**Background**

We integrate surveillance systems for border and coast patrols. We need an unmanned fixed-wing observation aeroplane that takes off and lands on wheels. Each one is fitted out for one customer's site, so sensors and radios vary.

**Goals**

- Carry 70 kg of mission equipment. This includes our camera turret (318 mm across, 35 kg, four M6 on a 170 mm square) and our processor (24 kg, 220 x 320 x 240 mm).
- Give the camera a clear view to both sides and straight down, with no propeller or exhaust ahead of it.
- Reach 60 m/s, stay up for 8 hours, and use a 600 m paved strip.
- Let us change mission equipment without altering the main structure.

**Constraints**

- Volume: 12 aircraft a year.
- Take-off mass: at most 520 kg.
- Hangar door: 8 m wide, 2.4 m high.
- Road transport: no piece longer than 5 m once dismantled.
- Flight load: 3.8 g.
- Landing load: 3 g, taken as 7.3 kN on a main wheel. One wheel may touch first.
- Supply: 28 V. One blown main fuse must not take away all steering or all radio contact.
- Fuel: petrol, kept apart from the electronics.
- Climate: rain, and full climb power in air at 30 °C.
- Ground crew must be able to stop the engine and steering surfaces from outside, well away from the propeller.
- Cost aim: 200,000 euros for each airframe, without engine, electronics and mission equipment.

## Design

**What the aircraft must lift and land**

1. **Mass and loads.** I allow 370 kg without fuel, payload included, and 80 kg of fuel: 450 kg. At 3.8 g the lift is 450 × 9.81 × 3.8 = 16.8 kN, of which I give each outer wing panel 4.6 kN. At 60 m/s I take 1.6 kN down on the tailplane and 0.94 kN sideways on a fin.

2. **Wing.** A 7.2 m span passes the door. The chord is 760 mm out to the booms, then tapers, which gives about 4.7 m². With an assumed lift coefficient of 2.0, flaps down, it stalls near 28 m/s. On the ground the booms rise aft by 6°. The wing is set at 8° to them, so it meets the air at 2° and rolls without floating.

**Keeping the propeller behind the camera**

3. **Layout.** A tractor engine puts propeller and exhaust ahead of the camera. A pusher behind a single tail moves about 51 kg of engine, accessories and propeller some 2 m aft, and needs roughly 50 kg of ballast 2 m ahead of the balance point. I put the engine behind the fuselage and carry the tail on two booms 2.2 m apart. The turret hangs under the belly, ahead of the main legs.

4. **Engine and propeller.** A bought 48 kW rotary drives a 920 mm propeller at 5,000 rpm, with 92 N m. The tips move at 241 m/s. Without the 1.5:1 reduction they would reach 361 m/s, above the speed of sound. The engine stands on four pairs of silicone cushions. Washers 54 mm wide over 30 mm holes keep it captive if the rubber fails.

**Taking 7.2 m of wing on the road**

5. **Wing joints.** A one-piece wing breaks the 5 m limit, so the outer panels come off. Two 16 mm steel pins, 190 mm apart, hold each 7075 spar. The lift acts about 1.18 m outboard: 4,600 × 1.18 / 0.19 = 28.6 kN, plus half the lift, makes 31 kN or 154 MPa in shear. An M8 bolt holds each rear spar.

6. **Skins.** Carbon laminate would be lighter, but needs a mould for every skin and much hand work. For 12 aircraft a year at this price I choose aluminium and accept the mass. Wing and tailplane skins are shaped from flats and arcs, so they are rolled from 5052 sheet, 1 mm in the centre and 0.6 mm elsewhere. The fuselage and boom fairings are doubly curved and the fins' leading edge has a kink, so these skins are stretch-formed from 6061-T4 and do need dies; the cowl's tail is drawn.

7. **Booms.** Each is a 104 mm tube with a 2 mm wall ahead of a joint ring and 1 mm behind it. If one boom took a whole fin gust, and leaving out rivet holes, the front tube would see 940 × 2,326 / 16,030 = 136 MPa and the rear one 940 × 1,262 / 8,250 = 144 MPa. Two M8 screws draw a 3° cone into the wing's socket, so the joint has no play.

**Touching down on one wheel**

8. **Main legs.** Retracting legs need actuators, and room beside the tank. Each fixed leg is a plate of 7075, 22 mm thick, routed in one piece without seals. At the first bolt row the stress is 7,300 × 697 / (193 × 22² / 6) = 327 MPa. A 16 mm leg would see 618 MPa and yield.

9. **Into the fuselage.** One wheel rolls the aircraft with 7,300 × 0.82 = 6.0 kN m. Two 20 mm dowels, 168 mm apart, join each saddle to its 6 mm frame. The forward frame takes about 75%: 26.7 kN a dowel, plus 2.7 kN of wheel load, or 245 MPa of bearing. Clearance would leave this to the screws, so saddle and frame are reamed as a pair. The wing's inertia resists the roll through four lugs only 180 mm apart across the body. They are therefore milled from 7075, with 20 mm feet and two M10 screws each.

10. **Nose leg.** It has 100 mm of stroke on a coil spring, oil and nitrogen. I estimate 4,100 N at full stroke against a 2,700 N load. Turning the standing wheel takes about 0.8 × 800 N × 0.033 m (assumed mean radius of the footprint) = 21 N m; the servo is rated at 30.

**Steering, power and petrol**

11. **Surfaces.** Each has its own servo and a 1:1 pushrod. With a hinge coefficient of 0.4 at 60 m/s, an aileron needs 18 N m against 20 rated, and an outer flap 27 against 35. The coefficient is assumed and the aileron's margin thin, so its hinge moment has to be measured before release, and a stronger servo fitted if it exceeds 20. Flap servos hold by a brake.

12. **Supply and leads.** The board has two 28 V halves, each with its own fuse and feeders. Either half keeps an aileron, an elevator, a rudder and a radio. Leads run through the ribs and booms, and part at plugs under the wing-joint covers. A stop switch on the nose cuts servos, turret, ignition and fuel through relays that are at rest in flight. A broken lead would leave one half of the supply live, so a 22 kΩ resistor across each pole of the switch passes 28 / 22,000 = 1.3 mA, too little to pull in a relay. The flight computers watch both currents; if one fails, they bar the start, or stop engine and servos as soon as the aircraft stands still.

13. **Fuel and cooling.** The 102 l polyethylene tank lies near the balance point. A sheet wall closes the windows of the frame ahead of it, and a folded sheet the space above that frame, where vapour would pass along the wing leads. Sealant fills every lead hole, and epoxy paste the front ends of the two hollow bars under the tank. The engine controller stands ahead of the frame, beside the turret, and not with the fuel pumps. The price is longer engine leads, which part in a potted junction by the pumps. Vents open under the wings and drains in the belly. A chin inlet feeds the radiator. To shed 36 kW, 0.87 kg/s of air warms by 41 °C, from 30 to 71 °C, against coolant at 105 °C.

14. **Mission equipment.** Turret and processor are bolted to separate laser-cut plates, rubber-mounted on two rails. Another turret that passes the 328 mm belly opening needs only a new plate, which also carries the inertial unit and the engine controller. Screwed straight to the nose frames, a radio with another screw pattern would need new holes there. Each radio therefore stands on a 6 mm adapter plate that uses two threads in its frame, and only the plate changes.

**Making twelve a year**

- Frames, trays, radio plates and most ribs: laser-cut 6061, flat, with threads and fits finished in jigs.
- Main wing spars: 7075 plate, routed to flanges and a thin web; the rear spars are laser-cut.
- Control surfaces: one laser-cut sheet wrapped round its nose and welded at the trailing edge.
- Lugs, knuckles and saddles: milled. Axles, hubs and boom joints: turned.
- Fin frames and engine mount: welded.
- Wing-joint and wheel fairings, nose cone and radiator duct: sintered PA12, which needs no tooling.
- Bought: engine, propeller, servos, tyres, bearings, brake calipers, and electronics except the distribution board.

**Assembly and service**

1. Ream each saddle with its frame and mark the pair.
2. Build the tank bay and engine bulkhead; bond them with the other frames, sills and longerons.
3. Fit the saddles; bond and rivet on the hull.
4. Fit landing gear, cooling, engine and equipment; bond the folded sheet on the tank's front frame, then the two decks that close the fuselage under the wing.
5. Bolt on the wing centre, pin the outer panels, and draw in the booms with the tail.
6. Seal the lead holes ahead of the tank and the folded sheet's upper edge; close covers and cowls; fit the propeller; set travels, weigh and balance.

Fuel pumps and filter lie under a hatch that lifts off with the wing in place. The tank is built in for the airframe's life.

**Check against the brief**

The model does not yet have the plate for the other 11 kg of equipment.

- Payload 70 kg: missed in part. Turret and processor, 59 kg, have their mounts; the other 11 kg is in the mass budget but has no mounts yet. Before release it needs one more plate. The trays fill the rails, so it must sit above the turret, carried by the frames ahead of it and behind it; its fit among the leads and the balance have to be worked out.
- Take-off mass: to be tested. The budget is 450 kg, but a tally of pieces suggests 398 kg dry with turret and processor. With 74 kg of petrol and the other 11 kg of equipment that makes 483 kg, still under 520.
- Camera view: met to the sides and down, with propeller and exhaust behind. The nose wheel's fairing hides about 8° dead ahead.
- 60 m/s: to be tested. With a drag coefficient of 0.05 and a propeller efficiency of 75% it takes about 41 kW.
- 8 hours: to be tested. 74 kg of petrol allows 9.3 kg/h, or 26 kW at 0.35 kg/kWh.
- 600 m strip: to be tested. I estimate 285 m to reach 32 m/s at 1.8 m/s², and 145 m of braking from 30 m/s at 3.1 m/s².
- Equipment changes: met for turret, processor and radios, within the belly opening and the room in the nose; only their plates change.
- Door: met, 7.2 m wide and 2.16 m high.
- Transport: met; the fuselage with probe and spinner is longest, at 4.4 m.
- 3.8 g flight and 3 g landing: to be tested; the stresses are hand estimates, and at 483 kg the flight loads are 7% higher than at 450 kg.
- 28 V and one blown main fuse: met by the two halves.
- Petrol kept apart: met. The engine controller stands with the avionics, ahead of the tank's front frame. The frame's windows and the space above it are closed by sheet, and the lead holes and both hollow bars are sealed.
- Rain and climb cooling: to be tested. On the ground the fan draws off only about 20 kW, so full power there is for the take-off run only.
- Outside stop: met, about 3 m ahead of the propeller. The flight computers watch both leads, and the switch is tested before each flight.
- 200,000 euros: not costed. Rolled skins, flat laser-cut parts and plate legs serve it; forming dies, milled parts and assembly hours must be priced before the design is released.

The legs are stiff: I expect 3 g at only 1.8 m/s of sink, so landings must be flared. At 4.5 g the bolt row reaches 490 MPa, about yield. After a hard one-wheel landing, check the leg for a lasting bend, inspect the decks under the wing root, which may be touched, and retighten the wing bolts.

design.py (build123d, millimetres) builds the pieces and their assembly, and ends with product, the parts list, where each made piece names the folder of its shop programs. Its other words: bodies: what moves as one, the first standing still; joins: how the copies of a body hold; joints: a tree, each at 0 in the pose drawn; stops: copies that meet at the end of a range; loops: pins that close a linkage; rolls: how it runs on the floor; springs: their two ends; cables: drawn only; order: each copy with the way it comes from, and how far; show: about six seconds of the product at work; along: threaded on before the wire is fixed; yearly: how many are made in a year; spec: the ratings, loads, sizes and flows of such a product; drives: what moves each axis; tools: tool points with their payload; tolerances: datums, sizes and fits that matter, by piece. Part 1 of 7:

FILE: design.py
"""Twin-boom surveillance aircraft: gull wing, pusher propeller, fixed tricycle gear, camera turret.

Sizes are given in the axes of level flight: x runs aft from the nose tip along the booms, y to the right wing, z up from the bottom of the main tyres."""

import functools
import math
from bisect import bisect
from contextlib import contextmanager
from itertools import accumulate

from build123d import *


# ---- Materials
SKIN = "aluminium 6061-T4"
NYLON = "PA12"
ALLOY, STRONG_ALLOY, SHEET_ALLOY = "aluminium 6061-T6", "aluminium 7075-T6", "aluminium 5052-H32"
STEEL, WELD_STEEL, STAINLESS, BRONZE = "alloy steel 42CrMo4", "structural steel S355", "stainless steel 304", "phosphor bronze"
TITANIUM = "titanium grade 2"
GREY, DARK, BLACK = "#73787d paint", "#3c4044 paint", "black paint"
BOND = 0.1  # bond line
RIM = 0.09  # half of the bond line between two skins
TUBE_BOND = 0.25  # bond line on drawn tube, which takes up its tolerance

# ---- Fuselage lines: (x, z) along the top, the belly, the gear fairing and the radiator scoop
TOP_LINE = [(220, 1060), (333, 1108), (500, 1164), (800, 1250), (1200, 1342), (1600, 1406), (1950, 1428), (2400, 1424), (2800, 1410), (3100, 1384), (3320, 1350)]
BELLY_LINE = [(220, 798), (430, 779), (600, 766), (1000, 754), (1450, 749), (1900, 747), (2400, 750), (2700, 778), (3000, 838), (3320, 885)]
KEEL_LINE = [(1700, 850), (1920, 756), (2090, 691), (2290, 660), (2500, 642), (2700, 636)]
SCOOP_LINE = [(2670, 530), (2780, 530), (2970, 550), (3130, 600), (3250, 686), (3320, 768)]
NOSE_ROWS = [(0, 13, 863, 889), (12, 34, 850, 912), (35, 59, 838, 940), (70, 84, 827, 972), (115, 106, 817, 1004), (170, 128, 806, 1035), (235, 148, 796, 1067)]  # x, half width, belly, top
SILL_Z, SILL_HIGH, SILL_THICK, LONGERON_THICK = 950, 40, 6, 4
BAND = SILL_HIGH / 2 + BOND
HALF_WIDTH, FORE_RADIUS, AFT_RADIUS, PARALLEL = 300, 5400, 3900, (1500, 2300)  # plan view
KEEL_SHARE, CREASE = 0.72, 45  # width of gear fairing and scoop as a share of the body's; blend of their crease
TOP_FULL, BELLY_FULL, KEEL_FULL = 2.4, 2.8, 3.4  # exponents of the section's superellipses
BODY_WALL, SEAM = 0.8, 1
BODY_DRAFT, DRAFT_FADES = 1.3, 60  # the sides lean in from the sill, over this height
NOSE_END, HATCH_JOINT, DECK_ENDS, FIREWALL_X = 300, 860, (1760, 2389), 2680
COWL_JOINT, COWL_END, COWL_ROUND, HUB_OPENING = 3236, 3303, 32, 190
COOLING_SLOTS, COOLING_SLOT = [(818, 120), (856, 166), (894, 190), (932, 240), (970, 240), (1008, 240)], 30  # height and length of the air outlets under the spinner; their width
# Swellings that are pressed into the skins: x of start, crest and end; height; reach to each side
BLISTER, STRAKE, ROOT_FILLET = ((318, 408, 620), 57, 105), ((2390, 2470, 2590, 2678), 17, (34, 56)), ((2390, 2470, 2540, 2676), 32, (52, 70))
STRAKE_Z, ROOT_FILLET_Z, ROOT_FILLET_SLOPE = 1092, 1238, 5
SILL_ENDS, SILL_INSET = (300, 3264), BODY_WALL + BOND / 2
LONGERON_ENDS, LONGERON_INSET, LONGERON_HIGH = (845, 2660), SILL_INSET + SILL_THICK + BOND / 2, 100
PANEL_SCREWS = {"nose": (340, 580, 820), "avionics": (900, 1170, 1450, 1720), "deck": (1800, 2070, 2340), "service": (2425, 2645), "cowl": (2720, 2960, 3200), "cowl tail": (3251,)}
# Load-bearing sheet is bonded with epoxy and riveted against peel
HULL_RIVETS = range(400, 2650, 120)
FIREWALL_RIVETS, VAPOUR_RIVETS = [(60, 662), (172, 735), (258, 900), (250, 1110), (205, 1270), (90, 1380)], [(146, 816), (90, 902), (251, 1035), (90, 1151)]
CAP_SCREWS = (1970, 2135, 2300)
CAP_STRAP_X, CAP_STRAP, CAP_STRAP_RADIUS, CAP_STRAP_LAP, CAP_STRAP_PITCH = (1777, 2374), (16, 6, 60), 300, 20, 40  # CAP_STRAP: width, thickness, length; LAP: under the cap
PROBE_Z, PROBE_LENGTH = 876, 735
HOOK_AERIAL, WHIP_X, AERIAL_PLATE_Z = (106, 0, 812), (792, 975), 736
STOP_SWITCH_AT = (235, 150, 930)
CAMERA_AT, CAMERA_WINDOW, CAMERA_WINDOW_D = (384, 0, 1150), (365, 90, "nose"), 26
# Places on the skin: x, angle from the right sill, half of the section
PIN_SOCKET, EARTH_SOCKET, MASTER_SWITCH = (2866, 155, "top"), (2858, 162, "top"), (1190, 171, "top")
SATELLITE_AERIALS = {1: (1640, 90, "top"), -1: (1300, 90, "top")}  # one for each flight computer
LINK_AERIAL, GROUND_SOCKET, SUMP_DRAIN, BAY_DRAIN = (1130, 90, "hull"), (1380, 25, "hull"), (2150, 90, "hull"), (2330, 90, "hull")
AIR_OUTLETS, AIR_OUTLET_D = [(x, 25, "top") for x in (990, 1060)], 50
BAY_FAN_AT, BAY_FAN, BAY_FAN_BORE, BAY_FAN_PITCH = (1340, 0, 768), (120, 38), 114, 105

# ---- Fuselage structure. Frames: x of the front face, thickness
FRAMES = {"nose": (300, 6), "strut": (560, 10), "battery": (857.5, 6), "turret": (1438, 4), "tank": (1810, 5), "gear": (2384, 6), "leg": (2615, 6), "engine": (2673, 6)}
FIREWALL_THICK = 0.5
NOSE_SCREWS = [(y, z) for y in (-92, 92) for z in (845, 1040)]
RAIL_Y, RAIL_TOP, RAIL_ENDS, BAR, BAR_WALL = 180, 895, (560, 1815), (30, 20), 3
BEAM_Y, BEAM_TOP, BEAM_HIGH, BEAM_START, CRADLE_Y, CRADLE_TOP = 90, 1212, 40, 1806, 110, 790
BEAM_HOLES = [*range(1845, 1950, 40), *range(2050, 2260, 40), 2350, *range(2420, 2630, 40)]  # they lighten it
BEAM_SCREWS = [(side * BEAM_Y, BEAM_TOP - BEAM_HIGH / 2) for side in (1, -1)]
SLOT_PLAY = 0.2  # round a bar in a laser-cut or printed slot; epoxy paste fills it
LONGERON_Y = HALF_WIDTH - LONGERON_INSET - LONGERON_THICK  # its inner face
FRAME_CLEAT, CLEAT_SCREWS = (20, 96), {"frame": 16, "longeron": 36}  # side and length of the bar; its screws above and below the middle
FRAME_CLEAT_AT = (FRAMES["tank"][0] - FRAME_CLEAT[0] / 2, LONGERON_Y - FRAME_CLEAT[0] / 2, SILL_Z)
VAPOUR_WALL = 0.8
VAPOUR_LID, WING_LEAD_AT = (1790, sum(FRAMES["tank"])), (48, 1262)  # x of the folded sheet on the tank frame; y and z at which the wings' leads pass it
LIMBER_HOLE = 20
GEAR_WINDOW_TOP = 1100  # the posts between the gear frame's windows are struts from the saddle to the wing beams
MOUNT_HIGH, TRAY_THICK = 15, 5
BATTERY_TRAY_X, AVIONICS_TRAY_X, TURRET_PLATE_X = (595, 830), (895, 1405), (1475, 1785)  # their fixings
LOOM_Y, LOOM_Z, LOOM_HOLE = 38, 1198, 26
TANK_WALL, TANK_PORT, FILLER_PORT, BOSS_HIGH = 4, 25, 50, 9
FILLER_AT, FILLER_NECK, FILLER_TOP, OUTLET_AT, SUMP_AT = (1915, 0), 44, 1438, (0, 850), (1865, 0, CRADLE_TOP)
TANK_PAD, TANK_GAP, TANK_SIDE = (200, 30, 15), 10, 275  # its foam pads are squeezed by a third
TANK_ENDS, TANK_TOP = (sum(FRAMES["tank"]) + TANK_GAP, FRAMES["gear"][0] - TANK_GAP), BEAM_TOP - BEAM_HIGH - TANK_GAP
ALTIMETER = (1200, 90, "hull")
BOARD_SIZE, BOARD_X, BOARD_HOLES, BOARD_LIFT = (270, 120), 1283, [(x, y) for x in (-129, 0, 129) for y in (-54, 54)], 10
# The keyed four-way sockets (28 V, return, data pair) of the board's right and left half, front to back: amps of the fuse, and running amps
COMPUTERS = {"right computer": (3, 0.7), "left computer": (3, 0.7)}
FLAPS, STEERING_SURFACES = {"outer flap": (5, 0.5), "inner flap": (5, 0.5)}, {"aileron": (5, 1), "rudder": (5, 1), "elevator": (5, 1)}
OUTLETS = {1: {"payload": (2, 0.1), "bay fan": (2, 0.7), **COMPUTERS, "recorder": (2, 0.4), "magnetometer": (2, 0.1), "lamp": (2, 0.3), "steering": (5, 1), **FLAPS, **STEERING_SURFACES,
               "engine": (7.5, 3.2), "turret": (10, 7.1), "brake": (5, 0.5), "stop switch": (2, 0), "fuel gauge": (2, 0.1), "radio": (5, 2.9)},
           -1: {"altimeter": (2, 0.1), "probe": (3, 2.1), **COMPUTERS, "camera": (2, 0.1), "inertial unit": (2, 0.5), "transponder": (2, 0.7), "lamp": (2, 0.3), **FLAPS, **STEERING_SURFACES,
                "engine": (7.5, 3.2), "radiator fan": (7.5, 5.7), "brake": (5, 0.5), "stop switch": (2, 0), "radio": (5, 2.9)}}
STOP_GROUPS = [{"steering", *FLAPS}, {*STEERING_SURFACES}, {"engine", "turret"}]  # each has its own stop relay on each half
OUTLET_PITCH, OUTLET_Y, PLUG_HIGH = 13, 42, 13
FEEDS = {1: ((-124, 8), (-100, -8)), -1: ((-52, -8), (-76, 8))}  # M5 terminals of each half: 28 V, return
POWER_UNIT_X, POWER_UNIT, POWER_PITCH = 1640, (220, 60, 90), 24
POWER_STUDS = ["ground socket", "master switch", "left bus", "right bus", "left battery", "right battery", "payload", "generator", "starter"]
RETURN_STUDS, RETURN_ROW = ["left battery", "right battery", "generator"], 20  # the return bar has a stud so far inboard of each of these
POWER_SCREWS = [(POWER_UNIT_X + x, z) for x in (-119, 119) for z in (-35, 35)]
# Boxed units: length, width, height, screws
UNITS = {"Battery": (230, 125, 165, 4), "Payload processor": (220, 320, 240, 4), "Flight computer": (210, 90, 150, 2), "Radio": (150, 110, 130, 2),
         "Transponder": (120, 80, 60, 2), "Recorder": (120, 80, 90, 2), "Inertial unit": (110, 80, 80, 2), "Engine controller": (150, 90, 40, 2), "Engine junction": (120, 70, 30, 2)}
PORTS = {"Flight computer": {"pitot": (-85, -12), "static": (-70, 12), "aerial": (70, 0)}, "Payload processor": {"bus": (85, 120), "aerial": (85, -135)}}  # nipples and small sockets on the lids
FOOT_THICK, FOOT_REACH = 3, 8
RADIO_PLATE, RADIO_SHIFT = 6, 12  # thickness of a radio's adapter plate; from the plate's own screws to the radio's
# These stand on the two foremost frames and balance the engine: unit, frame, its front (-1) or rear face, y, z, whether it stands on end
NOSE_UNITS = {"right radio": ("Radio", "nose", -1, 0, 950, False), "recorder": ("Recorder", "nose", 1, 0, 935, False), "transponder": ("Transponder", "nose", 1, 0, 1022, False),
              "left radio": ("Radio", "strut", -1, -112, 950, True)}

# ---- Turret
TURRET_AT, TURRET_RADIUS, BALL_WIDTH, TURRET_BOLT = (1633, 0, 710), 159, 220, 85

# ---- Wing
SPAN, BOOM_Y, BOOM_Z = 7200, 1100, 1350
ROOT_CHORD, TAPER, KINK_NOSE = 760, 0.13, (1800, 1440)  # chord lost per mm of span; x and z of the leading edge at the boom
THICKNESS, CAMBER, INCIDENCE, SOLE = 0.18, 0.04, 8, 4  # SOLE: slope of the flat underside
DIHEDRAL, ANHEDRAL, HINGE_SWEEP, SPAR_SWEEP = 8, 3.1, 5.6, 9
HINGE_SHARE, HINGE_HIGH, SHROUD = 0.75, 17, 18  # the hinge lies at this share of the chord, so high over the sole; the skins end so far ahead of it
INNER_HINGE_X = KINK_NOSE[0] + HINGE_SHARE * ROOT_CHORD
OUTER_HINGE_X = INNER_HINGE_X - 5
WING_WALL, THIN_WALL, FAIRING_WALL, RIB_THICK, FIN_RIB_THICK, BOX_RIB_THICK = 1, 0.6, 2.5, 4, 6, 12  # THIN_WALL: outer panels, boom fairings and tail
RIB_RIM = 10
INNER_SKIN, OUTER_SKIN, TIP_SPAN = (-970, -180), (104, 2376), 135  # along each panel, from the boom
INNER_RIBS, OUTER_RIBS, NOSE_RIB_SHIFT = (-939, -566, -193), (130, 560, 1120, 1680, 2190), -13
INNER_BAYS = [(a + b) / 2 for a, b in zip(INNER_RIBS, INNER_RIBS[1:])]
BOX_RIB_SCREWS, BOX_WEB_X, BOX_WEB_HOLE = {"front": (-40, 30), "rear": (-62, -36)}, -135, (150, -62)
NOSE_TUBE, STRINGER, STRINGER_LINES, STIFFENER_START, STIFFENER_LENGTH = (20, 1), (10, 1), (9, 11), 110, 2240  # STRINGER_LINES: which of the upper skin's tangents
SHROUD_LEG, SHROUD_LENGTH, SHROUD_RIVETS, BAY_RIVETS, RIVET_LINE = 16, 2200, range(-1080, 1081, 270), (-135, -45, 45, 135), 9
HINGE_BLISTER_AT, HINGE_BLISTER = (-43, 2326), (46, 26, 14)
TANK_VENT, VENT_Z = (-257, -300), 1307  # under each side of the centre section; height of the hoses' way through the spar
SPAR_X, SPAR_THICK, OUTER_SPAR_THICK, SPAR_FLANGE, OUTER_FLANGES, SPAR_WEB = 2030, 25, 20, 12, (11, 7, 4, 3), 3
SPAR_END, SPAR_FLAT, SPAR_CREST, SPAR_NECK, SPAR_HEAD, OUTER_SPAR_END = 1190, 135, 125, 892, (1000, 1378, 1478), 3315  # SPAR_HEAD: y where the level end begins, its bottom and top
WEDGE_Y, WEDGE_LENGTH, WEDGE_TIP, WEDGE_HIGH = 1065, 240, 3, 60
WEDGE_HEEL = WEDGE_TIP + WEDGE_LENGTH * math.tan(math.radians(SPAR_SWEEP))
PIN_D, PIN_Z, PIN_PITCH, PIN_FLATS = 16, 1425, 190, 22
PIN_GRIP = SPAR_THICK + WEDGE_TIP + WEDGE_HEEL + OUTER_SPAR_THICK / math.cos(math.radians(SPAR_SWEEP))
DRAG_BOLT, COVER_SCREW_Y, WING_BOLT_Z = (1180, 1398), (1012, 1179), 1262
COVER_POST_AT, COVER_POST_D = Vector(2305, BOOM_Y, 1419), 14  # seat of the screw that holds a joint cover's tail on the boom's socket
JOINT_RIB_THROAT = 1958  # from this x the ribs of a joint nose fork round the spars
COVER_RIBS, COVER_RIB_Y = {2060: 1466, 2178: 1444, COVER_POST_AT.X: 1404}, (940, 1200)  # x and lower edge of a joint cover's ribs; their ends
LUG, LUG_SOLE, LUG_ROOT, LUG_SCREWS = (70, 80, 10), 20, 6.5, (25, 50)  # LUG: length, height, thickness of the upright; SOLE: thickness of the foot; ROOT: the radius between them
WING_DRAINS = [(x, y) for x in (-185, -55) for y in (400, 1500, 2100)]
WING_LOOM_X = -165  # cable way, from the hinge line
PLUG_PLATE, WING_PLUGS, CONNECTOR = (90, 70, 3), {"tail": -16, "panel": 16}, (13, 55)  # CONNECTOR: its length inboard and outboard of its flange

# ---- Control surfaces, from the hinge line: X aft, Y along it, linkage toward -Z
WEB_X, WEB_THICK = -40, 5  # back of the rear spar
SURFACE_WALL, SURFACE_BEND, SURFACE_NOSE, SURFACE_RIB, HORN_RIB, SURFACE_SEAM = 0.5, 10, 17, 4, 6, 0.4
FLAP_WEDGE, TAIL_WEDGE, TAIL_SURFACE_CHORD = 18, 13, 132
FLAP_DOWN, ELEVATOR_DOWN = 18, 10
# Ends and middle hinge of each surface
SURFACES = {"inner flap": (-800, -114, -450), "outer flap": (118, 1172, 645), "aileron": (1184, 2354, 1770), "elevator": (70, 1028, 550), "rudder": (-595, 251, -228)}
ROD_D, ARM_THICK, NOTCH = 6, 10, (-8, 10, 21)  # NOTCH: its two sides and its depth behind the hinge
NOTCH_ROUND, NOTCH_TOP, HORN_SCREWS = 8.5, 16, (27, 41)  # on the wing the notch ends below the upper flank; x of the screws that hold a horn to its rib
HORN_LENGTH, HORN_Y, HORN_THICK, ROD_END_BORE, ROD_END_WIDE = 50, 6, 4, 6, 6
SERVO_X, SERVO_WIDE, SERVO_THICK, SERVO_ENDS, SERVO_SCREWS, WING_SERVO_Z = -80, 70, 30, (20, 170), (40, 150), 12
SERVO_PLUG = (-24, SERVO_ENDS[1] + 6, 0)
COVER_X, COVER_Y, COVER_LAP, DOUBLER_THICK = (-126, -43), (-20, 205), 12, 4
COVER_SCREWS = [(x, y) for x in (COVER_X[0] + 10, COVER_X[1] - 14) for y in (COVER_Y[0] + 6.5, COVER_Y[1] - 6.5)]

# ---- Booms and tail
BOOM_D, BOOM_WALL, REAR_BOOM_WALL, BOOM_ENDS = 104, 2, 1, (2344, 4190)
RING_ENDS, RING_D, RING_LAP, RING_BORE = (3392, 3408), 110, 36, 95  # the joint ring at mid length
SOCKET_D, SOCKET_END, SOCKET_RING, SOCKET_SHOULDER, SOCKET_FLOOR, LOOM_PORT = 120, 2340, 70, 2096, 2120, (2145, 25)
SPIGOT_START, SPIGOT_TAPER, SPIGOT_LAP, SPIGOT_FLOOR, DRAW_SCREWS = 2170, 3, 80, 22, (-32, 32)
# The fairing that runs from the wing's crest down to the joint ring: x, half width and depth, height over the boom's axis
BOOM_LINES = [(2000, 73, 120), (2100, 73, 137), (2210, 73, 141), (2353, 73, 132), (2550, 63, 113), (2700, 58, 92), (2850, 55.5, 71), (3000, 54, 59), (3200, 53.2, 54), (3392, 53, 53)]
FAIRING_START, FAIRING_BLEND = 2353, 36
CONE_LENGTH, CONE_TIP, CONE_SPIGOT, ROOT_TUBE, ROOT_TUBE_START = 180, 23, 40, (35, 3), 4270
FIN_CANT, FIN_RAKE, FIN_HINGE_X = 16, 28, 4812
FIN_NOSE = [(-237, 4500), (-20, 4187), (541, 4915)]  # height over the boom's axis, x of the leading edge
FIN_CAP, FIN_RIBS, TAIL_HALF, TAIL_SLOPE = 10, (-90, 340), 19, 2
FIN_FLAT, TAILPLANE_FLAT = 0.56, 0.71  # the share of the chord with plane flanks
FIN_ROOT_RIB, FIN_POST_X = (4500, (ROOT_TUBE[0] + FIN_RIB_THICK) / 2), (4530, 4815)  # x of the rib's nose and its height; x of the post's foot and head
ELEVATOR_AT, TAILPLANE_NOSE, TAILPLANE_HALF, TAILPLANE_RIBS = (4550, 0, 1315), 4270, 1040, (80, 480)
TAIL_SPAR_X, TAIL_SPAR, TAIL_LUG_X, TAIL_BOLT_Y, TAIL_LOOM_X = 4405, (25, 35, 2), (4405, 4486), 1053, 4446
TAIL_STUB, STUB_START, LUG_RIBS, TAIL_SPAR_END = (25, 25, 2), 905, (915, 1015), TAIL_BOLT_Y + 12
TONGUE = (20, 0.4, 1005)  # thickness, play in its tube's height, inner end
POD_Z, POD_JOINTS = 1300, (4325, 4700)
POD_LINE = [(4236, 24, 24), (4296, 53, 150), (4915, 53, 420), (5012, 6, 8)]  # x, radius, rounding

# ---- Main gear
# On its three wheels the booms rise aft by this angle, and the wing meets the air at 2 degrees: it rolls without floating, and is rotated to take off
GROUND_ANGLE = 6
WHEEL_AT, MAIN_TYRE, NOSE_TYRE = (2444, 820, 150), (300, 98), (230, 80)
RIM_D, RIM_HALF, BEAD_GRIP, HUB_HALF, HUB_BOLT_RADIUS = 101.6, 32, 1.3, 22, 35  # 4 inch rim
BEARING, CUP_WIDE, CUP_BORE, CUP_TAPER = (20, 42, 15), 12, 32, 14  # taper roller bearing 32004 X
LEG_SLOPE, LEG_THICK, LEG_FOOT, LEG_LENGTH, LEG_ROUND = 42, 22, (692, 210), 870, 6
LEG_FRONT, LEG_BACK, LEG_TAPER = 2394, (2528, 2613), 600  # x of its edges; the length over which it widens
LEG_BOLTS, FOOT_BOLTS = (765, 845), [(WHEEL_AT[0] + x, s) for x in (-20, 20) for s in (18, 62)]
SADDLE_THICK, SADDLE_X, SADDLE_SCREWS = 40, (2410, 2595), [(-58, 694), (58, 694), (0, 765)]
SADDLE_PINS, DOWEL, DOWEL_DEEP = [(-84, 714), (84, 714)], (20, 40), 30  # they take the roll of a landing on one wheel
DOWEL_PILOT = 19  # the dowels' holes until saddle and frame are reamed as a pair
KNUCKLE_WIDE, AXLE_ROOT, AXLE_BOLT = 70, -85, 16
BRAKE_LEAD = (WHEEL_AT[0] + 60, 72)  # where it leaves the hull: x, angle from the sill
HULL_LEADS, SMALL_HOLE = [(*BRAKE_LEAD, "hull"), (BRAKE_LEAD[0], 180 - BRAKE_LEAD[1], "hull")], 10
DISC_D, DISC_BORE, DISC_Z, CALIPER_SCREWS = 160, 52, (-60, -56), [(y, -112) for y in (-26, 26)]

# ---- Nose gear: X aft, Z up the strut from the wheel's centre
NOSE_WHEEL_AT, STRUT_RAKE, STROKE = (397, 0, 330), 8.5, 100
PISTON_D, PISTON_ENDS, HEAD_HIGH = 28, (132, 450), 25
BARREL_D, BARREL_BORE, BARREL_ENDS, SPRING_FITTED = 50, 42, (398, 765), 265
FORK_HALF, FORK_TOP, FORK_THICK, FORK_WIDE, FORK_BEND = 45, 131, 6, 70, 14
CROWN_TOP, CROWN_SCREWS = 196, [(x, y) for x in (-19, 19) for y in (-13, 13)]
LINK_X, LINK_PINS, LINK_LENGTH, LINK_THICK, LUG_WIDE = 44, (186, 411), 128, 12, 20
SEAT_Z, SEAT_THICK, SEAT_WIDE, BUSH_D, BUSH_FLANGE, SEAT_BOLT_Y = (480, 715), 25, 80, 56, 3, 28
COLLAR_D, COLLAR_HIGH, STEERING_DROP = 66, 20, 24
STEERING_TOP = SEAT_Z[1] + SEAT_THICK + BUSH_FLANGE + 2 * BOND + COLLAR_HIGH
SPAT_ROWS = [(-221, 6, -36, -20), (-214, 26, -58, 8), (-190, 50, -70, 58), (-140, 72, -70, 118), (-70, 84, -66, 156), (0, 86, -60, 168), (70, 82, -48, 169),
             (140, 66, -2, 160), (210, 40, 52, 142), (288, 3, 111, 118)]  # x, half width, bottom, top
SPAT_SCREW, SPAT_FOOT = (14, 60), 7

# ---- Power plant
PROP_Z, PROP_D, FLANGE_X, PROP_HUB, PROP_BOLT_CIRCLE = 1155, 920, 3310, 70, 75
SPINNER_LINE, SPINNER_WALL = [(120, 0), (120, 200, 440), (27, 346, 30)], 1.2  # radius, distance behind the flange, rounding
BACKPLATE_THICK, BACKPLATE_RIM, CRUSH_THICK = 5, 16, 6
STEM_D, STEM_ENDS = 20, (BACKPLATE_THICK + PROP_HUB + CRUSH_THICK, SPINNER_LINE[-1][1] - SPINNER_WALL)
ENGINE_AT = (2830, 0, 1010)  # middle of its front plate
MOUNT_FOOT, MOUNT_HEAD, PAD_HIGH, RING_THICK, STRUT = 185, 135, 20, 6, (22, 2)
ISOLATOR_PITCH, ISOLATOR_HIGH, ISOLATOR_HOLE, ISOLATOR_SLEEVE, SNUBBER = 100, 22, 30, (16, 2.5), (54, 3)
CORE_TOP, CORE_LEAN, CORE_WIDE, CORE_HIGH, CORE_THICK = (2700, 0, 822), 35, 260, 280, 60  # CORE_TOP: upper edge of the radiator's face
DUCT_LINES = [(50, 538, 43, 280), (100, 549, 87, 280), (139, 582, 130, 280), (165, 632, 130, 215), (160, 690, 130, 155), (130, 735, 130, 110), (130, 815, 130, 0)]  # y, z at the mouth; y, depth on the core
FAN_SCREWS, FAN_FOOT, RADIATOR_FOOT, TANK_FOOT = (118, 60), 4, 13.5, 5.5
RADIATOR_HANGER, RADIATOR_STAY, OIL_TANK_AT, HEADER_TANK_AT = (72, 868), (149, 765), (-45, 1300), (118, 1255)
RADIATOR_SCREWS = [(side * y, z) for y, z in (RADIATOR_HANGER, RADIATOR_STAY) for side in (1, -1)]
TAIL_PIPE_X, TAIL_PIPE_END, TAIL_PIPE_HOLE = 3012, 534, 78
FUEL_UNITS = {"Fuel valve": [(0, 850)], "Fuel filter": [(0, 925)], "Fuel pump": [(-95, 1005), (95, 1005)]}  # y, z on the engine frame
FUEL_FOOT, JUNCTION_AT = 27, (0, 1110)
FIREWALL_GLANDS, GLAND_HOLE = [(-200, 1080), (200, 1080), (-200, 1020), (200, 1020)], 24


# ======== Small tools
sin, cos, tan = (lambda a, f=f: f(math.radians(a)) for f in (math.sin, math.cos, math.tan))
X, Y, Z = Vector(1, 0, 0), Vector(0, 1, 0), Vector(0, 0, 1)
FROM_BASE = (Align.CENTER, Align.CENTER, Align.MIN)
PITCH = {3: 0.5, 4: 0.7, 5: 0.8, 6: 1, 8: 1.25, 10: 1.5, 12: 1.75, 16: 2, 42: 2}
CLEAR = {3: 3.4, 4: 4.5, 5: 5.5, 6: 6.6, 8: 9, 10: 11, 12: 13, 16: 17}
PIECES, MIRROR_AXIS, HOLES = {}, {}, []


def made(name, material, finish=None, mirror_axis="y", **more):
    """Enters a piece that the shop makes in the parts list. Its copy on the left side is turned over along mirror_axis."""
    PIECES[name] = {"folder": name.lower().replace(" ", "_"), "material": material, "finish": finish or material, **more}
    MIRROR_AXIS[name] = mirror_axis
    return lambda make: make


def bought(name, what, grams, finish, material="aluminium", mirror_axis="y", studs=()):
    """Enters a bought unit, with its studs (d, from, to) and the tapped holes that are drawn in it."""
    threads = [{"male": True, "d": d, "pitch": PITCH[d], "from": a, "to": b} for d, a, b in studs]
    PIECES[name] = {"bought": what, "grams": grams, "finish": finish, "material": material, "threads": threads}
    MIRROR_AXIS[name] = mirror_axis

    def enter(make):
        @functools.cache
        def unit():
            HOLES.clear()
            part = make()
            threads.extend({"male": False, "d": h["d"], "pitch": PITCH[h["d"]], "from": h["at"], "to": h["at"] + h["along"] * h["depth"]} for h in HOLES if h["kind"] == "tap")
            return part
        return unit
    return enter


def hole_tools(places, along, d, depth, kind="drill", blind=False):
    """Drilled, reamed or tapped holes. A blind thread has its tap drill three pitches deeper."""
    along, tools = Vector(along).normalized(), []
    for at in map(Vector, places):
        HOLES.append({"at": at, "along": along, "d": d, "depth": depth, "kind": kind, "blind": blind})
        tools.append(Solid.make_cylinder(d / 2, depth + 1, Plane(at - along, z_dir=along)))
        if blind:
            core, deep = ((d - PITCH[d]) / 2, depth + 3 * PITCH[d]) if kind == "tap" else (d / 2, depth)
            tools[-1] = tools[-1].fuse(Solid.make_cylinder(core, deep, Plane(at, z_dir=along)), Solid.make_cone(core, 0, core * tan(31), Plane(at + along * deep, z_dir=along)))
    return tools


def holes(*sizes, **more):
    add(hole_tools(*sizes, **more), mode=Mode.SUBTRACT)


def rivet_holes(rivets, place=Location()):
    """For rivets (seat of the head, its outward direction, diameter, grip), in a piece that lies at that place."""
    home = Datum(place.inverse())
    add([tool for at, out, d, grip in rivets for tool in hole_tools([home.point(at)], home.way(-out), d + 0.1, grip + 0.5)], mode=Mode.SUBTRACT)


def block(xs, ys, zs, mode=Mode.ADD, radius=0, axis=Axis.Z):
    """A box between limits, its edges along one axis rounded."""
    box = Solid.make_box(*(abs(b - a) for a, b in (xs, ys, zs)), Plane((min(xs), min(ys), min(zs))))
    add(box.fillet(radius, box.edges().filter_by(axis)) if radius else box, mode=mode)


def boss(at, along, d, length, mode=Mode.ADD):
    add(Solid.make_cylinder(d / 2, length, Plane(at, z_dir=along)), mode=mode)


def outline(corners):
    """A face through corners (x, y) or (x, y, radius)."""
    turning = sum(a[0] * b[1] - b[0] * a[1] for a, b in zip(corners, [*corners[1:], corners[0]]))
    face = Face(Wire.make_polygon([c[:2] for c in (corners if turning > 0 else corners[::-1])]))
    for corner in corners:
        if len(corner) > 2:
            face = face.fillet_2d(corner[2], [face.vertices().sort_by_distance((*corner[:2], 0))[0]])
    return face


def window(xs, ys, radius):
    return outline([(x, y, radius)[:3 if radius else 2] for x, y in ((xs[0], ys[0]), (xs[1], ys[0]), (xs[1], ys[1]), (xs[0], ys[1]))])


def both_sides(corners):
    """The right half of an outline, followed by its mirror image."""
    return [*corners, *((-c[0], *c[1:]) for c in corners[::-1])]


def folded(corners, wall):
    """The section of a sheet whose outside runs anticlockwise through these corners; its bends have an inside radius of one wall."""
    outside = [Vector(c) for c in corners]
    lefts = [Z.cross(b - a).normalized() for a, b in zip(outside, outside[1:])]
    inside = [p + (a + b) * (wall / (1 + a.dot(b))) for p, a, b in zip(outside, [lefts[0], *lefts], [*lefts, lefts[-1]])]

    def bent(run, radius):
        return [(run[0].X, run[0].Y), *((p.X, p.Y, radius) for p in run[1:-1]), (run[-1].X, run[-1].Y)]
    return outline(bent(outside, 2 * wall) + bent(inside, wall)[::-1])


def box_section(wide, high, wall):
    Rectangle(wide, high)
    Rectangle(wide - 2 * wall, high - 2 * wall, mode=Mode.SUBTRACT)


def pierce(places, d):
    with Locations(*places):
        Circle(d / 2, mode=Mode.SUBTRACT)


def turned(profile, mode=Mode.ADD):
    """Revolves corners (radius, z) about z."""
    revolve(Plane.XZ * outline(profile), Axis.Z, mode=mode)


def circle_of(count, radius, start=0):
    return [(radius * cos(start + 360 * k / count), radius * sin(start + 360 * k / count)) for k in range(count)]


def steps(a, b, count):
    return [a + (b - a) * k / count for k in range(count + 1)]


def root_of(f, a, b):
    rising = f(b) > f(a)
    for _ in range(36):
        a, b = (a, (a + b) / 2) if (f((a + b) / 2) > 0) == rising else ((a + b) / 2, b)
    return a


def batten(table):
    """The fair curve (natural cubic spline) through a table of offsets."""
    xs, vs = zip(*table)
    h, bend = [b - a for a, b in zip(xs, xs[1:])], [0.0] * len(xs)
    for _ in range(60):
        for k in range(1, len(h)):
            bend[k] = (6 * ((vs[k + 1] - vs[k]) / h[k] - (vs[k] - vs[k - 1]) / h[k - 1]) - h[k - 1] * bend[k - 1] - h[k] * bend[k + 1]) / (2 * (h[k - 1] + h[k]))

    def value(x):
        k = min(max(bisect(xs, x) - 1, 0), len(h) - 1)
        b = max((x - xs[k]) / h[k], 0)
        return (1 - b) * vs[k] + b * vs[k + 1] + (((1 - b) ** 3 - 1 + b) * bend[k] + (b ** 3 - b) * bend[k + 1]) * h[k] ** 2 / 6
    return value


def ease(v, start, end):
    """Rises from 0 at start to 1 at end, level at both."""
    return (1 - cos(180 * min(max((v - start) / (end - start), 0), 1))) / 2


def blend(a, b, width):
    """The larger of two sizes, with a fillet where they cross."""
    return max(a, b) + max(width - abs(a - b), 0) ** 3 / (6 * width ** 2)


def faired(rows, count=16):
    """Rows at even steps, on curves that pass through the given ones and never overshoot them."""
    gaps = [math.hypot(b[0] - a[0], max(abs(v - u) for u, v in zip(a[1:], b[1:]))) for a, b in zip(rows, rows[1:])]
    rates = [[(v - u) / h for u, v in zip(a, b)] for a, b, h in zip(rows, rows[1:], gaps)]
    slopes = [rates[0], *([2 * p * q / (p + q) if p * q > 0 else 0 for p, q in zip(a, b)] for a, b in zip(rates, rates[1:])), rates[-1]]
    even = []
    for s in steps(0, sum(gaps), count):
        k = 0
        while k < len(gaps) - 1 and s > gaps[k]:
            s, k = s - gaps[k], k + 1
        t, h = s / gaps[k], gaps[k]
        even.append([(1 + 2 * t) * (1 - t) ** 2 * a + t * (1 - t) ** 2 * h * p + t * t * (3 - 2 * t) * b + t * t * (t - 1) * h * q for a, b, p, q in zip(rows[k], rows[k + 1], slopes[k], slopes[k + 1])])
    return even


def loop(*runs):
    """A closed wire through runs of points (one is a corner, three an arc, more a spline), with straight lines from run to run."""
    edges = []
    for run, following in zip(runs, [*runs[1:], runs[0]]):
        if len(run) > 1:
            edges.append(Edge.make_spline(run, parameters=list(range(len(run)))) if len(run) > 3 else Edge.make_three_point_arc(*run))
        if (run[-1] - following[0]).length > 1e-6:
            edges.append(Edge.make_line(run[-1], following[0]))
    return Wire(edges)


def backward(runs):
    return [run[::-1] for run in runs[::-1]]


def flat_face(wire):
    face = Face(wire)
    return face if face.normal_at().Z > 0 else -face


def other_hand(make):
    """The left-hand twin of a right-hand piece."""
    right = make()
    for hole in HOLES:
        hole.update({key: Vector(hole[key].X, -hole[key].Y, hole[key].Z) for key in ("at", "along")})
    with BuildPart() as twin:
        mirror(right, Plane.XZ)
    return twin.part


class Datum:
    """A frame of reference on the right side (side 1), or its mirror image on the left (side -1)."""

    def __init__(self, place=Location(), side=1):
        self.place, self.side = place, side

    def __mul__(self, place):
        return Datum(self.place * place, self.side)

    def point(self, *p):
        v = (self.place * Pos(Vector(*p))).position
        return Vector(v.X, v.Y * self.side, v.Z)

    def way(self, *d):
        return (self.point(*d) - self.point(0, 0, 0)).normalized()

    def facing(self, at, out):
        return self * Plane(at, z_dir=out).location

    def location(self, mirror_axis):
        x, z = (self.way(v) * (self.side if mirror_axis == name else 1) for name, v in (("x", X), ("z", Z)))
        return Plane(self.point(0, 0, 0), x, z).location


# ======== Lines of the fuselage
top_z, belly_z, keel_z, scoop_z = map(batten, (TOP_LINE, BELLY_LINE, KEEL_LINE, SCOOP_LINE))


def half_width(x, inset=0):
    """Plan view: two arcs and a parallel middle body."""
    radius, run = (FORE_RADIUS, PARALLEL[0] - x) if x < PARALLEL[0] else (AFT_RADIUS, max(x - PARALLEL[1], 0))
    return HALF_WIDTH - radius + math.sqrt((radius - inset) ** 2 - run ** 2)


def reach(way, wide, high, full):
    return (abs(way[0] / wide) ** full + abs(way[1] / high) ** full) ** (-1 / full)


def swelling(p, half):
    """How far the camera blister, or strake and wing root fillet, lift a point of the plain skin."""
    def along(xs):
        return ease(p.X, *xs[:2]) * ease(p.X, xs[-1], xs[-2])
    if half == "nose":
        xs, high, wide = BLISTER
        return Z * (high * along(xs) * max(1 - abs(p.Y / wide) ** TOP_FULL, 0) ** 3)
    ridges = (STRAKE, STRAKE_Z), (ROOT_FILLET, ROOT_FILLET_Z - (p.X - ROOT_FILLET[0][0]) * tan(ROOT_FILLET_SLOPE))
    return Y * sum(high * along(xs) * ease(p.Z, z + above, z) * ease(p.Z, z - below, z) for (xs, high, (above, below)), z in ridges)


# Each kind of half section: whether it lies above (1) or below the sill, the angle that it spans, its number of points, the pitch of its stations
HALVES = {"top": (1, 180, 36, 65), "nose": (1, 180, 72, 8), "service": (1, 90, 72, 12), "hull": (-1, 180, 54, 65), "scoop": (-1, 180, 54, 45)}


def body_surface(x, angle, half):
    """A point of one of the HALVES; the angle runs from the right sill (0) to the left one (180)."""
    if half in ("nose", "service"):
        plain = body_surface(x, angle, "top")
        return plain + swelling(plain, half)
    wide = half_width(x)

    def drafted(y, height, up):
        return Vector(x, y * (1 - tan(BODY_DRAFT) * DRAFT_FADES * math.tanh(height / DRAFT_FADES) / wide), SILL_Z + up * (BAND + height))
    if half == "top":
        r = reach((cos(angle), sin(angle)), 1, 1, TOP_FULL)
        return drafted(wide * cos(angle) * r, (top_z(x) - SILL_Z - BAND) * sin(angle) * r, 1)
    way, edge = Vector(cos(angle), 0.7 * sin(angle)).normalized(), SILL_Z - BAND
    belly = reach((way.X, way.Y), wide, edge - belly_z(x), BELLY_FULL)
    keel = reach((way.X, way.Y), wide * KEEL_SHARE, edge - (keel_z if half == "hull" else scoop_z)(x), KEEL_FULL)
    r = blend(belly, keel, CREASE)
    return drafted(way.X * r, way.Y * r, -1)


def body_normal(x, angle, half):
    along = body_surface(x + 0.1, angle, half) - body_surface(x - 0.1, angle, half)
    around = body_surface(x, angle + 0.01, half) - body_surface(x, angle - 0.01, half)
    return around.cross(along).normalized() * HALVES[half][0]


def body_point(x, angle, half, inset=0):
    """The point at station x that lies so far inside the skin."""
    source, normal = x, Vector()
    for _ in range(2 if inset else 0):
        normal = body_normal(source, angle, half)
        source = x + inset * normal.X
    return body_surface(source, angle, half) - normal * inset


def body_curve(x, half, inset=0, past=0):
    """Its points, and so many more past its end."""
    _, span, count, _ = HALVES[half]
    return [body_point(x, span * k / count, half, inset) for k in range(count + past + 1)]


def body_runs(x, half, inset, rim=SEAM / 2):
    """One half of a section, from rim to rim."""
    curve, z = body_curve(x, half, inset), SILL_Z + rim * HALVES[half][0]
    y = curve[0].Y + (BAND - rim) * tan(BODY_DRAFT)
    return [[Vector(x, y, z)], curve, [Vector(x, -y, z)]]


def stations(x0, x1, half="top"):
    return steps(x0, x1, max(round((x1 - x0) / HALVES[half][3]), 6))


def body_shell(x0, x1, half):
    return Solid.make_loft([loop(*body_runs(x, half, 0), *backward(body_runs(x, half, BODY_WALL))) for x in stations(x0, x1, half)])


def body_solid(x0, x1, half):
    """The fuselage with its bond line, on which fairings are seated."""
    return Solid.make_loft([loop(*body_runs(x, half, -BOND)) for x in stations(x0, x1)])


def sill_screws(panel, up=1, inset=0, sides=(1, -1)):
    """Places and outward normals of a panel's screws."""
    return [(Vector(x, side * (half_width(x) + BAND / 2 * tan(BODY_DRAFT)), SILL_Z + up * BAND / 2) - normal * inset, normal)
            for side in sides for x in PANEL_SCREWS[panel] for normal in [body_normal(x, 90 - 90 * side, "top" if up > 0 else "scoop")]]


def on_skin(x, angle, half, inset=0):
    normal = body_normal(x, angle, half)
    return body_surface(x, angle, half) - normal * inset, normal


def on_spine(x, inset=0):
    return on_skin(x, 90, "top", inset)


def inner_seat(x, angle, half, rim):
    """The middle of a disc whose rim bears on the hollow side of the skin."""
    at, normal = on_skin(x, angle, half)
    turn = rim / (body_surface(x, angle + 1, half) - at).length
    return at - normal * max((at - body_point(x + u * rim, angle + v * turn, half, BODY_WALL)).dot(normal) for u, v in circle_of(12, 1))


def skin_hole(place, d):
    at, normal = on_skin(*place)
    holes([at], -normal, d, BODY_WALL + 2)


# ======== Lines of wing and tail. A shape gives the point at span y on the upper (1) or lower (-1) face: t runs 0 to 1 round the curved part, and on to 2 along the plane part
def nose(u):
    return math.sqrt(1 - (1 - min(u, 1)) ** 3)


def aerofoil(u, face):
    """Height over the leading edge, in chords: a NACA 4418 back over a flat sole."""
    if face < 0:
        return -(tan(INCIDENCE) - tan(SOLE) * (1 - u)) * nose(u / 0.3)
    half = 5 * THICKNESS * (0.2969 * math.sqrt(u) - 0.126 * u - 0.3516 * u ** 2 + 0.2843 * u ** 3 - 0.1015 * u ** 4)
    return half + CAMBER * (1 - ((u - 0.4) / (0.4 if u < 0.4 else 0.6)) ** 2) - u * tan(INCIDENCE)


def wing_shape(chord, y, t, face):
    curved = 0.66 if face > 0 else 0.3
    u = curved * min(t, 1) ** 2
    x, slope = (u - HINGE_SHARE) * chord, (aerofoil(curved + 1e-6, face) - aerofoil(curved, face)) / 1e-6
    run = max(t - 1, 0) * (-SHROUD - x)
    return Vector(x + run, y, chord * aerofoil(u, face) + run * slope)


def inner_wing(y, t, face):
    return wing_shape(ROOT_CHORD, y, t, face)


def outer_chord(y):
    return ROOT_CHORD - TAPER * y


def outer_wing(y, t, face):
    return wing_shape(outer_chord(y), y, t, face)


def tail_shape(front, hinge, rake, flat, y, t, face):
    shoulder = hinge - flat * (hinge - front)
    x = front + (shoulder - front) * t * t if t < 1 else shoulder + (t - 1) * (hinge - SHROUD / cos(rake) - shoulder)
    return Vector(x, y, face * (TAIL_HALF + (hinge - x) * cos(rake) * tan(TAIL_SLOPE)) * nose(t * t))


def tailplane(y, t, face):
    return tail_shape(TAILPLANE_NOSE - ELEVATOR_AT[0], 0, 0, TAILPLANE_FLAT, y, t, face)


def fin(y, t, face):
    (y0, x0), (y1, x1) = FIN_NOSE[:2] if y < FIN_NOSE[1][0] else FIN_NOSE[1:]
    return tail_shape(x0 + (x1 - x0) * (y - y0) / (y1 - y0) - FIN_HINGE_X, y * tan(FIN_RAKE), FIN_RAKE, FIN_FLAT, y, t, face)


def skin_point(shape, y, t, face, inset=0):
    """The point of that section which lies so far inside the skin."""
    p = shape(y, t, face)
    along = shape(y, t + 1e-5, face) - p if t else Z * face
    normal = along.cross(shape(y + 1, t, face) - p).normalized() * face
    across = Vector(0, 0, normal.Z) if t == 2 else Vector(normal.X, 0, normal.Z)
    return p - across * (inset / across.length ** 2)


STATIONS = {inner_wing: INNER_SKIN, outer_wing: OUTER_SKIN, tailplane: (-TAILPLANE_HALF, TAILPLANE_HALF), fin: [y for y, _ in FIN_NOSE]}
ARC_SHARE = {inner_wing: 0.95, outer_wing: 0.97, tailplane: 0.95}  # of a skin's curved part; rolled aluminium wants the widest radii
TANGENTS = 14
ROLL_PASSES = {(outer_wing, 1): (0, 2, *range(4, 15)), (outer_wing, -1): (0, 3, 6, 8, 11, 14), (tailplane, 1): (0, 4, 8, 14), (tailplane, -1): (0, 4, 8, 14)}  # the tangents that a long skin keeps
WALLS = {inner_wing: WING_WALL, outer_wing: THIN_WALL, tailplane: THIN_WALL, fin: THIN_WALL}


def heading(shape, y, t, face):
    step = shape(y, t + 1e-5, face) - shape(y, t, face)
    return math.degrees(math.atan2(step.Z * face, step.X))


@functools.cache
def tangents(shape, face):
    """Skins are drawn as tangent lines joined by arcs. For each line: its slope, and where it touches the section of each station."""
    last = heading(shape, STATIONS[shape][0], 1.5, face)
    slopes = [last + (90 - last) * (0.7 * k ** 3 + 0.3 * k) for n in ROLL_PASSES.get((shape, face), range(TANGENTS + 1)) for k in [1 - n / TANGENTS]]
    return [(slope, [shape(y, root_of(lambda t: heading(shape, y, t, face) - slope, 0, 0.9999) if last < slope < 89 else slope < 89, face) for y in STATIONS[shape]]) for slope in slopes]

def skin_arcs(shape, y, face, inset):
    """Centre, radius, and first and last slope of each arc, so far inside the skin."""
    spans, lines, arcs = STATIONS[shape], [], []
    k = min(max(bisect(spans, y) - 1, 0), len(spans) - 2)
    for slope, touch in tangents(shape, face):
        out = Vector(-sin(slope), 0, face * cos(slope))
        depth = inset * math.hypot(1, (touch[-1] - touch[-2]).dot(out) / (spans[-1] - spans[-2]))
        lines.append((slope, out, depth, touch, touch[k] + (touch[k + 1] - touch[k]) * ((y - spans[k]) / (spans[k + 1] - spans[k])) - out * depth))
    for (a, out, depth, touch, p), (b, next_out, next_depth, next_touch, q) in zip(lines, lines[1:]):
        room = min(min((v - u).dot(next_out), (u - v).dot(out)) for u, v in zip(touch, next_touch)) / sin(a - b)
        radius = ARC_SHARE.get(shape, 0.8) * room / tan((a - b) / 2) - (depth + next_depth) / 2
        corner = p + Vector(cos(a), 0, face * sin(a)) * ((q - p).dot(next_out) / sin(a - b))
        arcs.append((corner - (out + next_out).normalized() * (radius / cos((a - b) / 2)), radius, a, b))
    return arcs


def skin_runs(shape, y, face, inset=0, rim=0):
    arcs = [[centre + Vector(-sin(s), 0, face * cos(s)) * radius for s in steps(a, b, 2)] for centre, radius, a, b in skin_arcs(shape, y, face, inset)]
    return [[Vector(arcs[0][0].X, y, rim * face)]] * bool(rim) + arcs + [[skin_point(shape, y, 2, face, inset)]]


def ruled(wires):
    """The solid between sections that have the same arcs, and parallel lines between them."""
    faces = [Face(wires[0]), Face(wires[-1])]
    for near, far in zip(wires, wires[1:]):
        for a, b in zip(near.edges(), far.edges()):
            faces.append(Face(Wire.make_polygon([a @ 0, a @ 1, b @ 1, b @ 0])) if a.geom_type == GeomType.LINE else Face.extrude(a, b @ 0 - a @ 0))
    return Solid(Shell(faces)).fix()


def skin_shell(shape, spans, face):
    return ruled([loop(*skin_runs(shape, y, face, 0, RIM), *backward(skin_runs(shape, y, face, WALLS[shape], RIM))) for y in spans])


def section(shape, y, inset=0):
    return loop(*skin_runs(shape, y, 1, inset), *backward(skin_runs(shape, y, -1, inset)))


def rib_face(shape, y):
    """The room inside the skins at that span, laid flat."""
    return flat_face(section(shape, y, WALLS[shape] + BOND).translate((0, -y, 0)).rotate(Axis.X, -90))


def skin_z(shape, x, y, face, inset=None):
    arcs = skin_arcs(shape, y, face, WALLS[shape] + BOND if inset is None else inset)
    centre, radius, _, last = [arcs[0], *(arc for arc in arcs if arc[0].X - arc[1] * sin(arc[2]) < x)][-1]
    slope = max(math.degrees(math.asin(min(max((centre.X - x) / radius, -1), 1))), last)
    return centre.Z + face * (radius * cos(slope) + max(x - centre.X + radius * sin(last), 0) * tan(last))


def mid_depth(shape, x, y):
    return x, y, (skin_z(shape, x, y, 1) + skin_z(shape, x, y, -1)) / 2


def hinge_z(chord):
    return chord * aerofoil(HINGE_SHARE, -1) + HINGE_HIGH / cos(SOLE)


def centre_z(x, y, face, inset=WING_WALL + BOND):
    """Height of the centre section's skin over the floor."""
    return KINK_NOSE[1] - (BOOM_Y - abs(y)) * tan(DIHEDRAL) + skin_z(inner_wing, x - INNER_HINGE_X, 0, face, inset) / cos(DIHEDRAL)


def outer_z(x, y, face):
    """Height of the inside of the outer panel's skin over the floor."""
    z = KINK_NOSE[1]
    for _ in range(3):
        p = (OUTER_PANEL.inverse() * Pos(x, y, z)).position
        z += skin_z(outer_wing, p.X, p.Y, face) - p.Z
    return z


# ======== Frames of reference, right side
INNER_PANEL = Pos(INNER_HINGE_X, BOOM_Y, KINK_NOSE[1]) * Rot(X=DIHEDRAL)
OUTER_PANEL = Pos(OUTER_HINGE_X, BOOM_Y, KINK_NOSE[1]) * Rot(Z=-HINGE_SWEEP) * Rot(X=-ANHEDRAL)
INNER_HINGE = INNER_PANEL * Pos(Z=hinge_z(ROOT_CHORD))
PLUG_SEAT = INNER_PANEL * Plane(mid_depth(inner_wing, WING_LOOM_X, INNER_RIBS[-1] + BOX_RIB_THICK / 2), X, Y).location
HINGE_IN_PANEL = Pos(Z=hinge_z(ROOT_CHORD)) * Rot(X=math.degrees(math.atan(-TAPER * aerofoil(HINGE_SHARE, -1))))
OUTER_HINGE = OUTER_PANEL * HINGE_IN_PANEL
OUTER_SPAR = Pos(SPAR_X - (PIN_GRIP - SPAR_THICK) / 2, WEDGE_Y, 0) * Rot(Z=-SPAR_SWEEP) * Plane.YZ.location
OUTER_WEB = Pos(OUTER_HINGE_X, BOOM_Y, 0) * Rot(Z=-HINGE_SWEEP) * Pos(X=WEB_X - WEB_THICK)
REAR_SPAR_X = INNER_HINGE_X + WEB_X - WEB_THICK
BOOM_AXIS = Plane((0, BOOM_Y, BOOM_Z), Z, X).location
FIN = Pos(FIN_HINGE_X, BOOM_Y, BOOM_Z) * Rot(X=90 + FIN_CANT)
FIN_SPANS = (FIN_NOSE[0][0] + FIN_CAP, FIN_NOSE[1][0], FIN_NOSE[2][0] - FIN_CAP)
RUDDER_IN_FIN = Rot(Z=-FIN_RAKE) * Rot(X=180)
TAILPLANE = Pos(ELEVATOR_AT)
STRUT_AXIS = Pos(NOSE_WHEEL_AT) * Rot(Y=STRUT_RAKE)
STEERING = STRUT_AXIS * Plane((0, 0, STEERING_TOP + HORN_Y), -Y, X).location
LEG = Plane((0, *LEG_FOOT), X, (0, -sin(LEG_SLOPE), -cos(LEG_SLOPE))).location
MAIN_WHEEL = Plane(WHEEL_AT, X, Y).location
PROP_AXIS = Plane((FLANGE_X, 0, PROP_Z), Z, X).location
CORE = Pos(CORE_TOP) * Rot(Y=-CORE_LEAN)
RADIATOR_FAN = CORE * Plane((CORE_THICK, 0, -CORE_HIGH / 2), Y, X).location
PARKED = Pos(WHEEL_AT) * Rot(Y=-GROUND_ANGLE) * Pos(WHEEL_AT).inverse()
SLANT = Rot(Y=42)  # long thin prints lie across the powder bed's diagonal


def across(x):
    """The place of a plate that stands across the fuselage, drawn in y and z."""
    return Plane.YZ.offset(x).location


# ======== Fuselage skins
SHELLS = {"hull": (NOSE_END + SEAM / 2, FIREWALL_X, "hull"), "nose": (NOSE_END + SEAM / 2, HATCH_JOINT, "nose"),
          "avionics": (HATCH_JOINT + SEAM, DECK_ENDS[0] - SEAM, "top"), "service": (DECK_ENDS[1] + SEAM, FIREWALL_X, "service"),
          "deck": (*DECK_ENDS, "top"),
          "upper cowl": (FIREWALL_X + SEAM, COWL_JOINT, "top"), "lower cowl": (FIREWALL_X + SEAM, COWL_JOINT, "scoop")}


def panel_holes(panel, up=1):
    for at, normal in sill_screws(panel, up):
        holes([at], -normal, CLEAR[4], BODY_WALL + 1)


def leg_exit(x, face, inset):
    """The y at which one face of a main leg passes the hull."""
    angle = root_of(lambda a: (LEG.inverse() * Pos(body_point(x, a, "hull", inset))).position.Z - face * (LEG_THICK / 2 + 2), 20, 90)
    return body_point(x, angle, "hull", inset).Y


def round_opening(x, d):
    return Face(Wire.make_circle(d / 2, Plane((x, 0, 0))))


def belly_openings():
    """For the nose strut, the cooling air and the turret."""
    strut = NOSE_WHEEL_AT[0] + (belly_z(460) - NOSE_WHEEL_AT[2]) * tan(STRUT_RAKE)
    return [round_opening(*opening) for opening in ((strut, BARREL_D + 22), (BAY_FAN_AT[0], BAY_FAN_BORE), (TURRET_AT[0], 2 * TURRET_RADIUS + 10))]


def leg_openings():
    ends = (LEG_FRONT - 4, LEG_BACK[1] + 4)
    slot = [(x, leg_exit(x, 1, BODY_WALL), 5) for x in ends] + [(x, leg_exit(x, -1, 0) + 2, 5) for x in ends[::-1]]
    return [outline(slot), outline([(x, -y, r) for x, y, r in slot])]


def hull_rivets(sides=(1,), start=0):
    """Through hull and sill, and through the longeron where there is one."""
    return [(Vector(x, side * (half_width(x) + BAND / 2 * tan(BODY_DRAFT)), SILL_Z - BAND / 2), Vector(half_width(x - 1) - half_width(x + 1), 2 * side).normalized(), 3, 11.2 if x > LONGERON_ENDS[0] else 7.2)
            for side in sides for x in HULL_RIVETS if x > start]


@made("Hull", SKIN, GREY)
def make_hull():
    with BuildPart() as hull:
        add(body_shell(*SHELLS["hull"]))
        for opening in belly_openings() + leg_openings():
            extrude(opening, SILL_Z, dir=Z, mode=Mode.SUBTRACT)
        holes([(x, 0, belly_z(x)) for x in WHIP_X], Z, 12, BODY_WALL + 2)
        for places, d in (([ALTIMETER], 25), ([LINK_AERIAL, SUMP_DRAIN, BAY_DRAIN], CLEAR[12]), ([GROUND_SOCKET], CLEAR[16]), (HULL_LEADS, SMALL_HOLE)):
            for place in places:
                skin_hole(place, d)
        rivet_holes(hull_rivets((1, -1)))
    return hull.part


@made("Nose hatch", SKIN, GREY)
def make_nose_hatch():
    """The blister for the pilot's camera is pressed into it."""
    with BuildPart() as hatch:
        add(body_shell(*SHELLS["nose"]))
        panel_holes("nose")
        skin_hole(CAMERA_WINDOW, CAMERA_WINDOW_D)
    return hatch.part


@made("Avionics hatch", SKIN, GREY)
def make_avionics_hatch():
    with BuildPart() as hatch:
        add(body_shell(*SHELLS["avionics"]))
        panel_holes("avionics")
        for place in (*SATELLITE_AERIALS.values(), MASTER_SWITCH):
            skin_hole(place, CLEAR[12])
        for place in AIR_OUTLETS:
            skin_hole(place, AIR_OUTLET_D)
    return hatch.part


HATCH_IN_DIE = Rot(X=55)


def service_runs(x, inset, rim=SEAM / 2, past=0):
    """From the right sill up to the spine."""
    return [body_runs(x, "top", inset, rim)[0], body_curve(x, "service", inset, past)]


@made("Right service hatch", SKIN, GREY)
def make_right_service_hatch():
    """Strake and wing root fillet are pressed into it. Welded to its twin along the spine, it lifts off the fuel valve, filter and pumps."""
    with BuildPart() as hatch:
        add(Solid.make_loft([HATCH_IN_DIE * loop(*service_runs(x, 0), *backward(service_runs(x, BODY_WALL))) for x in stations(*SHELLS["service"])]))
        split(bisect_by=Plane(HATCH_IN_DIE * Plane.ZX.offset(RIM).location))
        for at, normal in sill_screws("service", sides=(1,)):
            holes([Datum(HATCH_IN_DIE).point(at)], Datum(HATCH_IN_DIE).way(-normal), CLEAR[4], BODY_WALL + 1)
    return hatch.part


@made("Left service hatch", SKIN, GREY)
def make_left_service_hatch():
    return other_hand(make_right_service_hatch)


@made("Outlet hood", NYLON, GREY)
def make_outlet_hood():
    """Opens aft over the avionics' air outlets and keeps the rain out."""
    def bulge(rows):
        return Solid.make_loft([Wire.make_circle(r, Plane(body_point(x, AIR_OUTLETS[0][1], "top", 4), -Y, X)) for x, r in faired(rows, 8)])
    with BuildPart() as hood:
        add(bulge([(890, 14), (960, 38), (1040, 46), (1120, 48)]))
        add(bulge([(896, 13), (960, 35), (1040, 43), (1124, 45)]), mode=Mode.SUBTRACT)
        add(body_solid(860, 1160, "top"), mode=Mode.SUBTRACT)
    return hood.part


def bay_fan_screws(lift=0):
    return [Vector(BAY_FAN_AT) + (x, y, lift) for x, y in four(BAY_FAN_PITCH / 2)]


@made("Inlet grille", NYLON, DARK)
def make_inlet_grille():
    """Bonded into the belly; it carries the avionics' fan."""
    (x, _, top), half = BAY_FAN_AT, BAY_FAN[0] / 2 + 6
    with BuildPart() as grille:
        with BuildSketch(Plane(BAY_FAN_AT)):
            with GridLocations(12, 0, 9, 1):
                Rectangle(10, BAY_FAN_BORE + 2)
            Circle(BAY_FAN_BORE / 2, mode=Mode.INTERSECT)
        block((x - half, x + half), (-half, half), (top - 25, top), radius=8)
        add(Solid.make_loft([loop(*body_runs(v, "hull", BODY_WALL + BOND)) for v in stations(x - 2 * half, x + 2 * half)]), mode=Mode.INTERSECT)
        extrude(amount=-25, mode=Mode.SUBTRACT)
        for at in bay_fan_screws():
            boss(at, -Z, 5, 10, Mode.SUBTRACT)
    return grille.part


def wing_root_line(face):
    """The line along which the fuselage meets one face of the wing."""
    line = []
    for share in steps(0.1, 1, 12):
        x = KINK_NOSE[0] + share ** 2 * (INNER_HINGE_X - SHROUD - KINK_NOSE[0])
        point = lambda angle: body_point(x, angle, "top", BODY_WALL * (face > 0))
        at_boom = centre_z(x, BOOM_Y, face, 0) + 2 * face
        line.append(point(root_of(lambda a: point(a).Z - at_boom + (BOOM_Y - point(a).Y) * tan(DIHEDRAL), 0, 90)))
    return line


def flipped(run):
    return [Vector(p.X, -p.Y, p.Z) for p in run[::-1]]


def deck_outline():
    """From the side: up to the wing's seat, and to the cap ahead of it and behind it."""
    (front, back), seat, cap = DECK_ENDS, [Vector(p.X, p.Z) for p in wing_root_line(-1)], wing_root_line(1)
    fore, aft = (body_surface(x, root_of(lambda a: body_point(x, a, "top", BODY_WALL).Y - p.Y, 0, 90), "top").Z - SEAM for x, p in ((front, cap[0]), (back, cap[-1])))
    ahead, behind = KINK_NOSE[0] - 6, INNER_HINGE_X - 5
    corners = [(behind, seat[-1].Y), (behind, aft), (back + 1, aft), (back + 1, 0), (front - 1, 0), (front - 1, fore), (ahead, fore), (ahead, seat[0].Y)]
    return flat_face(loop(seat, *([Vector(p)] for p in corners)))
